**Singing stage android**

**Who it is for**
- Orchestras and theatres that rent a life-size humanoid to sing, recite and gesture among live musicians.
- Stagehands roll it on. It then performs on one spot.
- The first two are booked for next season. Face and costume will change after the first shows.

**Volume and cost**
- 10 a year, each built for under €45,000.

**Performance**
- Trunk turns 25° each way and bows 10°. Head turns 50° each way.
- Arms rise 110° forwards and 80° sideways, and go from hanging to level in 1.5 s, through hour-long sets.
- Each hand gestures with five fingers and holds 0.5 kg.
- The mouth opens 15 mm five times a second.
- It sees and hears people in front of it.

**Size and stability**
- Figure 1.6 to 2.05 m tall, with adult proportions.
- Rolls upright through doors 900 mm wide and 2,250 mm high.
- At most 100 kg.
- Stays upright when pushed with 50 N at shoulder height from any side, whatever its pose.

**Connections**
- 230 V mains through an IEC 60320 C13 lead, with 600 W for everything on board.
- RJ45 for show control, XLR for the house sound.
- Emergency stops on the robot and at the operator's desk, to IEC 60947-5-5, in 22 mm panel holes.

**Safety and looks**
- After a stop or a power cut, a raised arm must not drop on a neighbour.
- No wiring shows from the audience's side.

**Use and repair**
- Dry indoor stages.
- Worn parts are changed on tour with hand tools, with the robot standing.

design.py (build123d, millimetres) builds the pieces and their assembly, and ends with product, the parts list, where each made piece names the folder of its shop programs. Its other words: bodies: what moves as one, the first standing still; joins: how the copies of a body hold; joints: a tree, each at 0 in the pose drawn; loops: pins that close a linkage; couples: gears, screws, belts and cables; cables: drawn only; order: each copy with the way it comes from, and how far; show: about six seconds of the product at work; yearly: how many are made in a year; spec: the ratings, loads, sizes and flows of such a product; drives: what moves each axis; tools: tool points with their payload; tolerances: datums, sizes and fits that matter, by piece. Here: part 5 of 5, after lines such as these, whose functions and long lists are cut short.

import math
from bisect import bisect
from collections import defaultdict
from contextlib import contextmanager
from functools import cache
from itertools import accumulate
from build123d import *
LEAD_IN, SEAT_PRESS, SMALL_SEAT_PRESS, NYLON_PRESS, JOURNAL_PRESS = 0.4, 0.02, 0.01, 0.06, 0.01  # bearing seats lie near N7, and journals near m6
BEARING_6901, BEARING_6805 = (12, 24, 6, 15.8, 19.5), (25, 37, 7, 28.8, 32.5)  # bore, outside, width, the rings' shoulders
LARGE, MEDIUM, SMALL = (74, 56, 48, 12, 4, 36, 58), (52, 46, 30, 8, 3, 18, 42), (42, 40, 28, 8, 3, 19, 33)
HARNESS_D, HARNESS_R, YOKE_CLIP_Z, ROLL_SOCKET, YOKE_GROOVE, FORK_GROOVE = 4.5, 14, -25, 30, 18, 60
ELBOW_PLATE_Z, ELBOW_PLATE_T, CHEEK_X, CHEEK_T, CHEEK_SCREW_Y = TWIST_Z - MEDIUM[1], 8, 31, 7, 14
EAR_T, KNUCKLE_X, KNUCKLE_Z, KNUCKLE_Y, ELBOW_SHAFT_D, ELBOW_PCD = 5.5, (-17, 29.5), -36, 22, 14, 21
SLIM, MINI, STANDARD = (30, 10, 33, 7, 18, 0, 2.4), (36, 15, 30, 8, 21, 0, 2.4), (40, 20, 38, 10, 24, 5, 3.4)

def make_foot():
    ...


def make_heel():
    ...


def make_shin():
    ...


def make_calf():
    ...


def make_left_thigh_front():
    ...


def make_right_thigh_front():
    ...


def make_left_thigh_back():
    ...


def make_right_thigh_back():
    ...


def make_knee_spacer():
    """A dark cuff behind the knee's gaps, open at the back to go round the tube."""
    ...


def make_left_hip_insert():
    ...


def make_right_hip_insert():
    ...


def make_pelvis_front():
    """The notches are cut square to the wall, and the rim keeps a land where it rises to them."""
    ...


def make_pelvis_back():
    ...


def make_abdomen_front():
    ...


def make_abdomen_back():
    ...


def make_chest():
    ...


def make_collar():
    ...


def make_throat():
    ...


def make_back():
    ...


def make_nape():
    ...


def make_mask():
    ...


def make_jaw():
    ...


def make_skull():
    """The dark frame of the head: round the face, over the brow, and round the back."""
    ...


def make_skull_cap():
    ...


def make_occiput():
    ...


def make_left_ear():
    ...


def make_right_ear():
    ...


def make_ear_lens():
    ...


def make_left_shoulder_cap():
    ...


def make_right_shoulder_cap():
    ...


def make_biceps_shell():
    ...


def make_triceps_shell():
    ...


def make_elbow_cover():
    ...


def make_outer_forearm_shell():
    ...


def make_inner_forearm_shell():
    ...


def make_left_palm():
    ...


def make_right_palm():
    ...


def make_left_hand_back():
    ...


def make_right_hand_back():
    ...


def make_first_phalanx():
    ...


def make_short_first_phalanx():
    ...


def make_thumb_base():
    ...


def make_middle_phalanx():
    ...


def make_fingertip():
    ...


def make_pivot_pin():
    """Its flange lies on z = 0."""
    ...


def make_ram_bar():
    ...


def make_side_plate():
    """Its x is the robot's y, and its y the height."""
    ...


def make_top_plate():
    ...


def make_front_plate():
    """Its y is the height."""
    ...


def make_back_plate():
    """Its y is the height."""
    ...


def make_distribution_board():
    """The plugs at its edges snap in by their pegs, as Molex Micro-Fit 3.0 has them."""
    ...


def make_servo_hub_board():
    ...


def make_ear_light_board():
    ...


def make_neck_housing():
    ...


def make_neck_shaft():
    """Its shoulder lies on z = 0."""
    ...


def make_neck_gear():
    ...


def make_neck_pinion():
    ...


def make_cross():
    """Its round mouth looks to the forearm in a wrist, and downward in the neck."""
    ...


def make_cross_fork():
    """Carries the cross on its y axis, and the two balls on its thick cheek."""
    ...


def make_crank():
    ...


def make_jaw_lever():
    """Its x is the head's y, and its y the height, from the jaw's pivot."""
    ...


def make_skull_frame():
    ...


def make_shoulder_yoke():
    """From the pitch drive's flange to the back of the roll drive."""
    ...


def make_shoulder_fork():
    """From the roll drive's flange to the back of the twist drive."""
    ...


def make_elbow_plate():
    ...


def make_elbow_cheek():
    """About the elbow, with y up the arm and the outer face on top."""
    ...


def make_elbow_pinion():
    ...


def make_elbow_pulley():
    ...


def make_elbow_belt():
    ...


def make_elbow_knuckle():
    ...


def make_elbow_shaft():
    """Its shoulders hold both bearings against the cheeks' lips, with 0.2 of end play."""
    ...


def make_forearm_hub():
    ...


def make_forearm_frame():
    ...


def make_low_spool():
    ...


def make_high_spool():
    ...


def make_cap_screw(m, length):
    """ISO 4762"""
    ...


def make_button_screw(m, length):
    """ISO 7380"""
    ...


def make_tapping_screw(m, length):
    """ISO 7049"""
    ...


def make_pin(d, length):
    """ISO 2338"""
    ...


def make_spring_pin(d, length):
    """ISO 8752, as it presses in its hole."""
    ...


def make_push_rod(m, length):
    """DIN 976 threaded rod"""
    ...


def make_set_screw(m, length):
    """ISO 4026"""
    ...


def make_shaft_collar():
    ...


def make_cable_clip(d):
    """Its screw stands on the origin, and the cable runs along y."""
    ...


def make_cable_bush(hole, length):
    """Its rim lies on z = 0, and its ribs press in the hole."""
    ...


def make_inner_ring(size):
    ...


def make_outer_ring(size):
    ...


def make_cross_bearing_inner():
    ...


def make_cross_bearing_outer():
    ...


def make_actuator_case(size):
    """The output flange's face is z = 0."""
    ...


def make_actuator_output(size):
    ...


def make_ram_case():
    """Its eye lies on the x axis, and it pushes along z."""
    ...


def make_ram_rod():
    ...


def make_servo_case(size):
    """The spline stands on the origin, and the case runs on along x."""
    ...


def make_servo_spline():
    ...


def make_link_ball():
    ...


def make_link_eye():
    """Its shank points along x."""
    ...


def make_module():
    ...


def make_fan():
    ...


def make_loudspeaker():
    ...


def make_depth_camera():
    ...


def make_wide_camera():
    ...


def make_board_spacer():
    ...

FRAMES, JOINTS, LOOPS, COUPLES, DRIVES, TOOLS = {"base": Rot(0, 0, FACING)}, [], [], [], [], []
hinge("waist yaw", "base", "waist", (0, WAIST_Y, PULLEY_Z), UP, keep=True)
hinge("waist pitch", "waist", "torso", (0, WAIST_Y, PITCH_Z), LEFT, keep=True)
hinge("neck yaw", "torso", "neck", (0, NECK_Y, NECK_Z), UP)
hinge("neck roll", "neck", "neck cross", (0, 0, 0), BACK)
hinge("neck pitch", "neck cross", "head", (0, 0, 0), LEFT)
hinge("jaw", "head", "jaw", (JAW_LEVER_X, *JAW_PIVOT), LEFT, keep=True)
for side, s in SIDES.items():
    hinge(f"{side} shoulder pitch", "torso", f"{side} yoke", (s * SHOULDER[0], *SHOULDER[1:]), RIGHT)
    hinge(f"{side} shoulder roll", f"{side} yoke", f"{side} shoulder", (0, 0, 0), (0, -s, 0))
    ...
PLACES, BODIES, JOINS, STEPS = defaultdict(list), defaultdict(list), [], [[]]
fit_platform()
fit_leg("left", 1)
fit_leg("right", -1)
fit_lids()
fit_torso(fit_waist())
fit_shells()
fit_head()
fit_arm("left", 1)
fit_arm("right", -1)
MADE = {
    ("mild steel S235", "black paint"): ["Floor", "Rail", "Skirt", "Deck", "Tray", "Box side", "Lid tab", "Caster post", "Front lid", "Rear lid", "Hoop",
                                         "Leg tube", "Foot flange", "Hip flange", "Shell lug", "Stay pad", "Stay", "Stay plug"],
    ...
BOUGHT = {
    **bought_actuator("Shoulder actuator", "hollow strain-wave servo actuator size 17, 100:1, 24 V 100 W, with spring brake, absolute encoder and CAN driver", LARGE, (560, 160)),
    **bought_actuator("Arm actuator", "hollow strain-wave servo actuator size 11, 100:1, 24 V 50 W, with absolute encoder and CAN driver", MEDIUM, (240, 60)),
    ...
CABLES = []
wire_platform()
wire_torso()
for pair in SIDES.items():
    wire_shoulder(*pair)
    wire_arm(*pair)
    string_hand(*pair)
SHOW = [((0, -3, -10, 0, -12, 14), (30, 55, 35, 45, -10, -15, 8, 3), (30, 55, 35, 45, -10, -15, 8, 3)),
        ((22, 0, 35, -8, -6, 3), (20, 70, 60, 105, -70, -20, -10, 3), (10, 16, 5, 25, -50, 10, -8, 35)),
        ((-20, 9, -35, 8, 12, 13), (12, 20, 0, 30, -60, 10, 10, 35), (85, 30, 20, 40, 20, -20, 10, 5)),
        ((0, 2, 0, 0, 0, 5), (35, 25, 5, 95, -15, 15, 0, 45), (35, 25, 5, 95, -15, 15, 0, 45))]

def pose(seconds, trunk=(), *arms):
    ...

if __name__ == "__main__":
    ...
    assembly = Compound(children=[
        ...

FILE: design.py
        *[at * make_cap_screw(3, 10) for at in PLACES["Cap screw M3x10, thread lock"]],  # Cap screw M3x10, thread lock
        *[at * make_cable_clip(8) for at in PLACES["Cable clip 8"]],  # Cable clip 8
        *[at * make_ram_case() for at in PLACES["Ram case"]],  # Ram case
        *[at * make_ram_rod() for at in PLACES["Ram rod"]],  # Ram rod
        *[at * make_pin(8, 32) for at in PLACES["Pin 8x32"]],  # Pin 8x32
        *[at * make_ram_bar() for at in PLACES["Ram bar"]],  # Ram bar
        *[at * make_shaft_collar() for at in PLACES["Shaft collar"]],  # Shaft collar
        *[at * make_set_screw(6, 6) for at in PLACES["Set screw M6x6, thread lock"]],  # Set screw M6x6, thread lock
        *[at * make_top_plate() for at in PLACES["Top plate"]],  # Top plate
        *[at * make_neck_housing() for at in PLACES["Neck housing"]],  # Neck housing
        *[at * make_outer_ring(BEARING_6805) for at in PLACES["Bearing 6805 outer ring"]],  # Bearing 6805 outer ring
        *[at * make_inner_ring(BEARING_6805) for at in PLACES["Bearing 6805 inner ring"]],  # Bearing 6805 inner ring
        *[at * make_neck_shaft() for at in PLACES["Neck shaft"]],  # Neck shaft
        *[at * make_neck_gear() for at in PLACES["Neck gear"]],  # Neck gear
        *[at * make_cap_screw(3, 16) for at in PLACES["Cap screw M3x16, thread lock"]],  # Cap screw M3x16, thread lock
        *[at * make_cable_bush(11, 9) for at in PLACES["Cable bush 11x9"]],  # Cable bush 11x9
        *[at * make_servo_case(STANDARD) for at in PLACES["Neck servo case"]],  # Neck servo case
        *[at * make_servo_spline() for at in PLACES["Neck servo spline"]],  # Neck servo spline
        *[at * make_neck_pinion() for at in PLACES["Neck pinion"]],  # Neck pinion
        *[at * make_cap_screw(3, 6) for at in PLACES["Cap screw M3x6, thread lock"]],  # Cap screw M3x6, thread lock
        *[at * make_side_plate() for at in PLACES["Side plate"]],  # Side plate
        *[at * make_actuator_case(LARGE) for at in PLACES["Shoulder actuator case"]],  # Shoulder actuator case
        *[at * make_actuator_output(LARGE) for at in PLACES["Shoulder actuator output"]],  # Shoulder actuator output
        *[at * make_cap_screw(4, 12) for at in PLACES["Cap screw M4x12, thread lock"]],  # Cap screw M4x12, thread lock
        *[at * make_back_plate() for at in PLACES["Back plate"]],  # Back plate
        *[at * make_module() for at in PLACES["Converter 12 V"]],  # Converter 12 V
        *[at * make_cap_screw(3, 5) for at in PLACES["Cap screw M3x5, thread lock"]],  # Cap screw M3x5, thread lock
        *[at * make_module() for at in PLACES["Motion controller"]],  # Motion controller
        *[at * make_module() for at in PLACES["Converter 7.4 V"]],  # Converter 7.4 V
        *[at * make_board_spacer() for at in PLACES["Board spacer"]],  # Board spacer
        *[at * make_distribution_board() for at in PLACES["Distribution board"]],  # Distribution board
        *[at * make_button_screw(3, 6) for at in PLACES["Button screw M3x6"]],  # Button screw M3x6
        *[at * make_fan() for at in PLACES["Fan"]],  # Fan
        *[at * make_cap_screw(3, 14) for at in PLACES["Cap screw M3x14, thread lock"]],  # Cap screw M3x14, thread lock
        *[at * make_pivot_pin() for at in PLACES["Pivot pin"]],  # Pivot pin
        *[at * make_cap_screw(4, 10) for at in PLACES["Cap screw M4x10, thread lock"]],  # Cap screw M4x10, thread lock
        *[at * make_front_plate() for at in PLACES["Front plate"]],  # Front plate
        *[at * make_loudspeaker() for at in PLACES["Loudspeaker"]],  # Loudspeaker
        *[at * make_left_thigh_back() for at in PLACES["Left thigh back"]],  # Left thigh back
        *[at * make_cap_screw(3, 8) for at in PLACES["Cap screw M3x8"]],  # Cap screw M3x8
        *[at * make_knee_spacer() for at in PLACES["Knee spacer"]],  # Knee spacer
        *[at * make_left_hip_insert() for at in PLACES["Left hip insert"]],  # Left hip insert
        *[at * make_left_thigh_front() for at in PLACES["Left thigh front"]],  # Left thigh front
        *[at * make_calf() for at in PLACES["Calf"]],  # Calf
        *[at * make_shin() for at in PLACES["Shin"]],  # Shin
        *[at * make_heel() for at in PLACES["Heel"]],  # Heel
        *[at * make_foot() for at in PLACES["Foot"]],  # Foot
        *[at * make_right_thigh_back() for at in PLACES["Right thigh back"]],  # Right thigh back
        *[at * make_right_hip_insert() for at in PLACES["Right hip insert"]],  # Right hip insert
        *[at * make_right_thigh_front() for at in PLACES["Right thigh front"]],  # Right thigh front
        *[at * make_pelvis_back() for at in PLACES["Pelvis back"]],  # Pelvis back
        *[at * make_abdomen_back() for at in PLACES["Abdomen back"]],  # Abdomen back
        *[at * make_abdomen_front() for at in PLACES["Abdomen front"]],  # Abdomen front
        *[at * make_tapping_screw(2.9, 16) for at in PLACES["Tapping screw 2.9x16"]],  # Tapping screw 2.9x16
        *[at * make_pelvis_front() for at in PLACES["Pelvis front"]],  # Pelvis front
        *[at * make_tapping_screw(2.9, 13) for at in PLACES["Tapping screw 2.9x13"]],  # Tapping screw 2.9x13
        *[at * make_back() for at in PLACES["Back"]],  # Back
        *[at * make_nape() for at in PLACES["Nape"]],  # Nape
        *[at * make_chest() for at in PLACES["Chest"]],  # Chest
        *[at * make_depth_camera() for at in PLACES["Depth camera"]],  # Depth camera
        *[at * make_tapping_screw(2.2, 6.5) for at in PLACES["Tapping screw 2.2x6.5"]],  # Tapping screw 2.2x6.5
        *[at * make_wide_camera() for at in PLACES["Wide camera"]],  # Wide camera
        *[at * make_collar() for at in PLACES["Collar"]],  # Collar
        *[at * make_throat() for at in PLACES["Throat"]],  # Throat
        *[at * make_cross_fork() for at in PLACES["Cross fork"]],  # Cross fork
        *[at * make_cable_bush(11, 5) for at in PLACES["Cable bush 11x5"]],  # Cable bush 11x5
        *[at * make_cross() for at in PLACES["Cross"]],  # Cross
        *[at * make_cross_bearing_outer() for at in PLACES["Flanged bearing outer ring"]],  # Flanged bearing outer ring
        *[at * make_cross_bearing_inner() for at in PLACES["Flanged bearing inner ring"]],  # Flanged bearing inner ring
        *[at * make_button_screw(3, 10) for at in PLACES["Button screw M3x10, thread lock"]],  # Button screw M3x10, thread lock
        *[at * make_skull_frame() for at in PLACES["Skull frame"]],  # Skull frame
        *[at * make_tapping_screw(2.9, 9.5) for at in PLACES["Tapping screw 2.9x9.5"]],  # Tapping screw 2.9x9.5
        *[at * make_crank() for at in PLACES["Crank"]],  # Crank
        *[at * make_servo_case(MINI) for at in PLACES["Mini servo case"]],  # Mini servo case
        *[at * make_servo_spline() for at in PLACES["Mini servo spline"]],  # Mini servo spline
        *[at * make_jaw_lever() for at in PLACES["Jaw lever"]],  # Jaw lever
        *[at * make_button_screw(3, 12) for at in PLACES["Button screw M3x12, thread lock"]],  # Button screw M3x12, thread lock
        *[at * make_push_rod(3, 62) for at in PLACES["Push rod M3x62"]],  # Push rod M3x62
        *[at * make_link_eye() for at in PLACES["Link eye"]],  # Link eye
        *[at * make_link_ball() for at in PLACES["Link ball"]],  # Link ball
        *[at * make_cap_screw(2.5, 14) for at in PLACES["Cap screw M2.5x14, thread lock"]],  # Cap screw M2.5x14, thread lock
        *[at * make_skull() for at in PLACES["Skull"]],  # Skull
        *[at * make_occiput() for at in PLACES["Occiput"]],  # Occiput
        *[at * make_jaw() for at in PLACES["Jaw"]],  # Jaw
        *[at * make_mask() for at in PLACES["Mask"]],  # Mask
        *[at * make_left_ear() for at in PLACES["Left ear"]],  # Left ear
        *[at * make_ear_lens() for at in PLACES["Ear lens"]],  # Ear lens
        *[at * make_ear_light_board() for at in PLACES["Ear light board"]],  # Ear light board
        *[at * make_right_ear() for at in PLACES["Right ear"]],  # Right ear
        *[at * make_skull_cap() for at in PLACES["Skull cap"]],  # Skull cap
        *[at * make_shoulder_yoke() for at in PLACES["Shoulder yoke"]],  # Shoulder yoke
        *[at * make_cable_clip(HARNESS_D) for at in PLACES["Cable clip 4.5"]],  # Cable clip 4.5
        *[at * make_cap_screw(3, 8) for at in PLACES["Cap screw M3x8, thread lock"]],  # Cap screw M3x8, thread lock
        *[at * make_shoulder_fork() for at in PLACES["Shoulder fork"]],  # Shoulder fork
        *[at * make_actuator_case(MEDIUM) for at in PLACES["Arm actuator case"]],  # Arm actuator case
        *[at * make_actuator_output(MEDIUM) for at in PLACES["Arm actuator output"]],  # Arm actuator output
        *[at * make_elbow_plate() for at in PLACES["Elbow plate"]],  # Elbow plate
        *[at * make_cable_bush(9, 8) for at in PLACES["Cable bush 9x8"]],  # Cable bush 9x8
        *[at * make_elbow_cheek() for at in PLACES["Elbow cheek"]],  # Elbow cheek
        *[at * make_elbow_pinion() for at in PLACES["Elbow pinion"]],  # Elbow pinion
        *[at * make_elbow_knuckle() for at in PLACES["Elbow knuckle"]],  # Elbow knuckle
        *[at * make_actuator_case(SMALL) for at in PLACES["Forearm actuator case"]],  # Forearm actuator case
        *[at * make_actuator_output(SMALL) for at in PLACES["Forearm actuator output"]],  # Forearm actuator output
        *[at * make_cable_bush(16, 7) for at in PLACES["Cable bush 16x7"]],  # Cable bush 16x7
        *[at * make_elbow_shaft() for at in PLACES["Elbow shaft"]],  # Elbow shaft
        *[at * make_elbow_pulley() for at in PLACES["Elbow pulley"]],  # Elbow pulley
        *[at * make_elbow_belt() for at in PLACES["Elbow belt"]],  # Elbow belt
        *[at * make_triceps_shell() for at in PLACES["Triceps shell"]],  # Triceps shell
        *[at * make_biceps_shell() for at in PLACES["Biceps shell"]],  # Biceps shell
        *[at * make_elbow_cover() for at in PLACES["Elbow cover"]],  # Elbow cover
        *[at * make_forearm_hub() for at in PLACES["Forearm hub"]],  # Forearm hub
        *[at * make_forearm_frame() for at in PLACES["Forearm frame"]],  # Forearm frame
        *[at * make_servo_case(SLIM) for at in PLACES["Finger servo case"]],  # Finger servo case
        *[at * make_servo_spline() for at in PLACES["Finger servo spline"]],  # Finger servo spline
        *[at * make_low_spool() for at in PLACES["Low spool"]],  # Low spool
        *[at * make_high_spool() for at in PLACES["High spool"]],  # High spool
        *[at * make_servo_hub_board() for at in PLACES["Servo hub board"]],  # Servo hub board
        *[at * make_left_palm() for at in PLACES["Left palm"]],  # Left palm
        *[at * make_short_first_phalanx() for at in PLACES["Short first phalanx"]],  # Short first phalanx
        *[at * make_middle_phalanx() for at in PLACES["Middle phalanx"]],  # Middle phalanx
        *[at * make_spring_pin(2, 16) for at in PLACES["Spring pin 2x16"]],  # Spring pin 2x16
        *[at * make_fingertip() for at in PLACES["Fingertip"]],  # Fingertip
        *[at * make_first_phalanx() for at in PLACES["First phalanx"]],  # First phalanx
        *[at * make_thumb_base() for at in PLACES["Thumb base"]],  # Thumb base
        *[at * make_spring_pin(3, 40) for at in PLACES["Spring pin 3x40"]],  # Spring pin 3x40
        *[at * make_left_hand_back() for at in PLACES["Left hand back"]],  # Left hand back
        *[at * make_push_rod(3, 78) for at in PLACES["Push rod M3x78"]],  # Push rod M3x78
        *[at * make_outer_forearm_shell() for at in PLACES["Outer forearm shell"]],  # Outer forearm shell
        *[at * make_inner_forearm_shell() for at in PLACES["Inner forearm shell"]],  # Inner forearm shell
        *[at * make_left_shoulder_cap() for at in PLACES["Left shoulder cap"]],  # Left shoulder cap
        *[at * make_right_palm() for at in PLACES["Right palm"]],  # Right palm
        *[at * make_right_hand_back() for at in PLACES["Right hand back"]],  # Right hand back
        *[at * make_right_shoulder_cap() for at in PLACES["Right shoulder cap"]],  # Right shoulder cap
    ])

product = {
    "name": "Singing stage android",
    "yearly": 10,
    "pieces": {**{name: {"folder": name.lower().replace(" ", "_"), "material": material, "finish": finish} for (material, finish), names in MADE.items() for name in names}, **BOUGHT},
    "bodies": dict(BODIES),
    "joins": JOINS,
    "joints": JOINTS,
    "loops": LOOPS,
    "couples": COUPLES,
    "drives": DRIVES,
    "tools": TOOLS,
    # Rails
    #   230 V, 6.3 A: fused and switched inlet to the power supply; an earth wire each to its own screw in the floor and in the rear lid.
    #   24 V logic, 3 A: supply through a 5 A fuse to computer and safety relay, and with Ethernet and USB up the left leg to the motion controller.
    #   24 V drives, 22 A: supply to contactor, and up the right leg to the distribution board, which fuses waist, each arm and the converters.
    #   12 V, 10 A, and 7.4 V, 20 A: from the two converters back to the distribution board.
    # Loads
    #   Stop button, in series with the one at the operator's desk: two channels into the safety relay, which drops the contactor; the shoulders' spring brakes then close.
    #   Waist motor and ram: drivers and encoders built in; 24 V and CAN, each by its own lead from the distribution board.
    #   Shoulder pitch: driver, brake and encoder built in; 24 V and CAN by its own lead.
    #   Shoulder roll likewise, and arm twist, elbow and forearm twist without brakes: plugged through on the arm's harness, which also takes 7.4 V and the servo bus to the hub board.
    #   Finger and wrist servos: three-core leads from the hub board.
    #   Neck yaw servo: 12 V and servo bus by its own lead. The head's plug has two leads: 12 V and servo bus, plugged through the two neck servos; 7.4 V and servo bus to the jaw servo, and 7.4 V on to the ear lights.
    #   Fan, loudspeaker and both cameras: leads from the motion controller.
    "cables": CABLES,
    "order": STEPS[0],
    "show": [*(pose(1.3, *frame) for frame in SHOW), pose(1)],
    "tolerances": {name: {"features": [{"at": [d / 2, 0, z], "size": "js6", "ra": 0.8} for d, z in seats]} for name, seats in (
        ("Pivot pin", [(BEARING_6901[0] + JOURNAL_PRESS, -10)]), ("Neck shaft", [(BEARING_6805[0] + JOURNAL_PRESS, -3)]),
        ("Elbow shaft", [(ELBOW_SHAFT_D + 0.03, 0), *((BEARING_6901[0] + JOURNAL_PRESS, s * (CHEEK_X + 3)) for s in (1, -1))]))},
    "spec": {"grams": 78000, "volts": 230, "watts": 600},
}
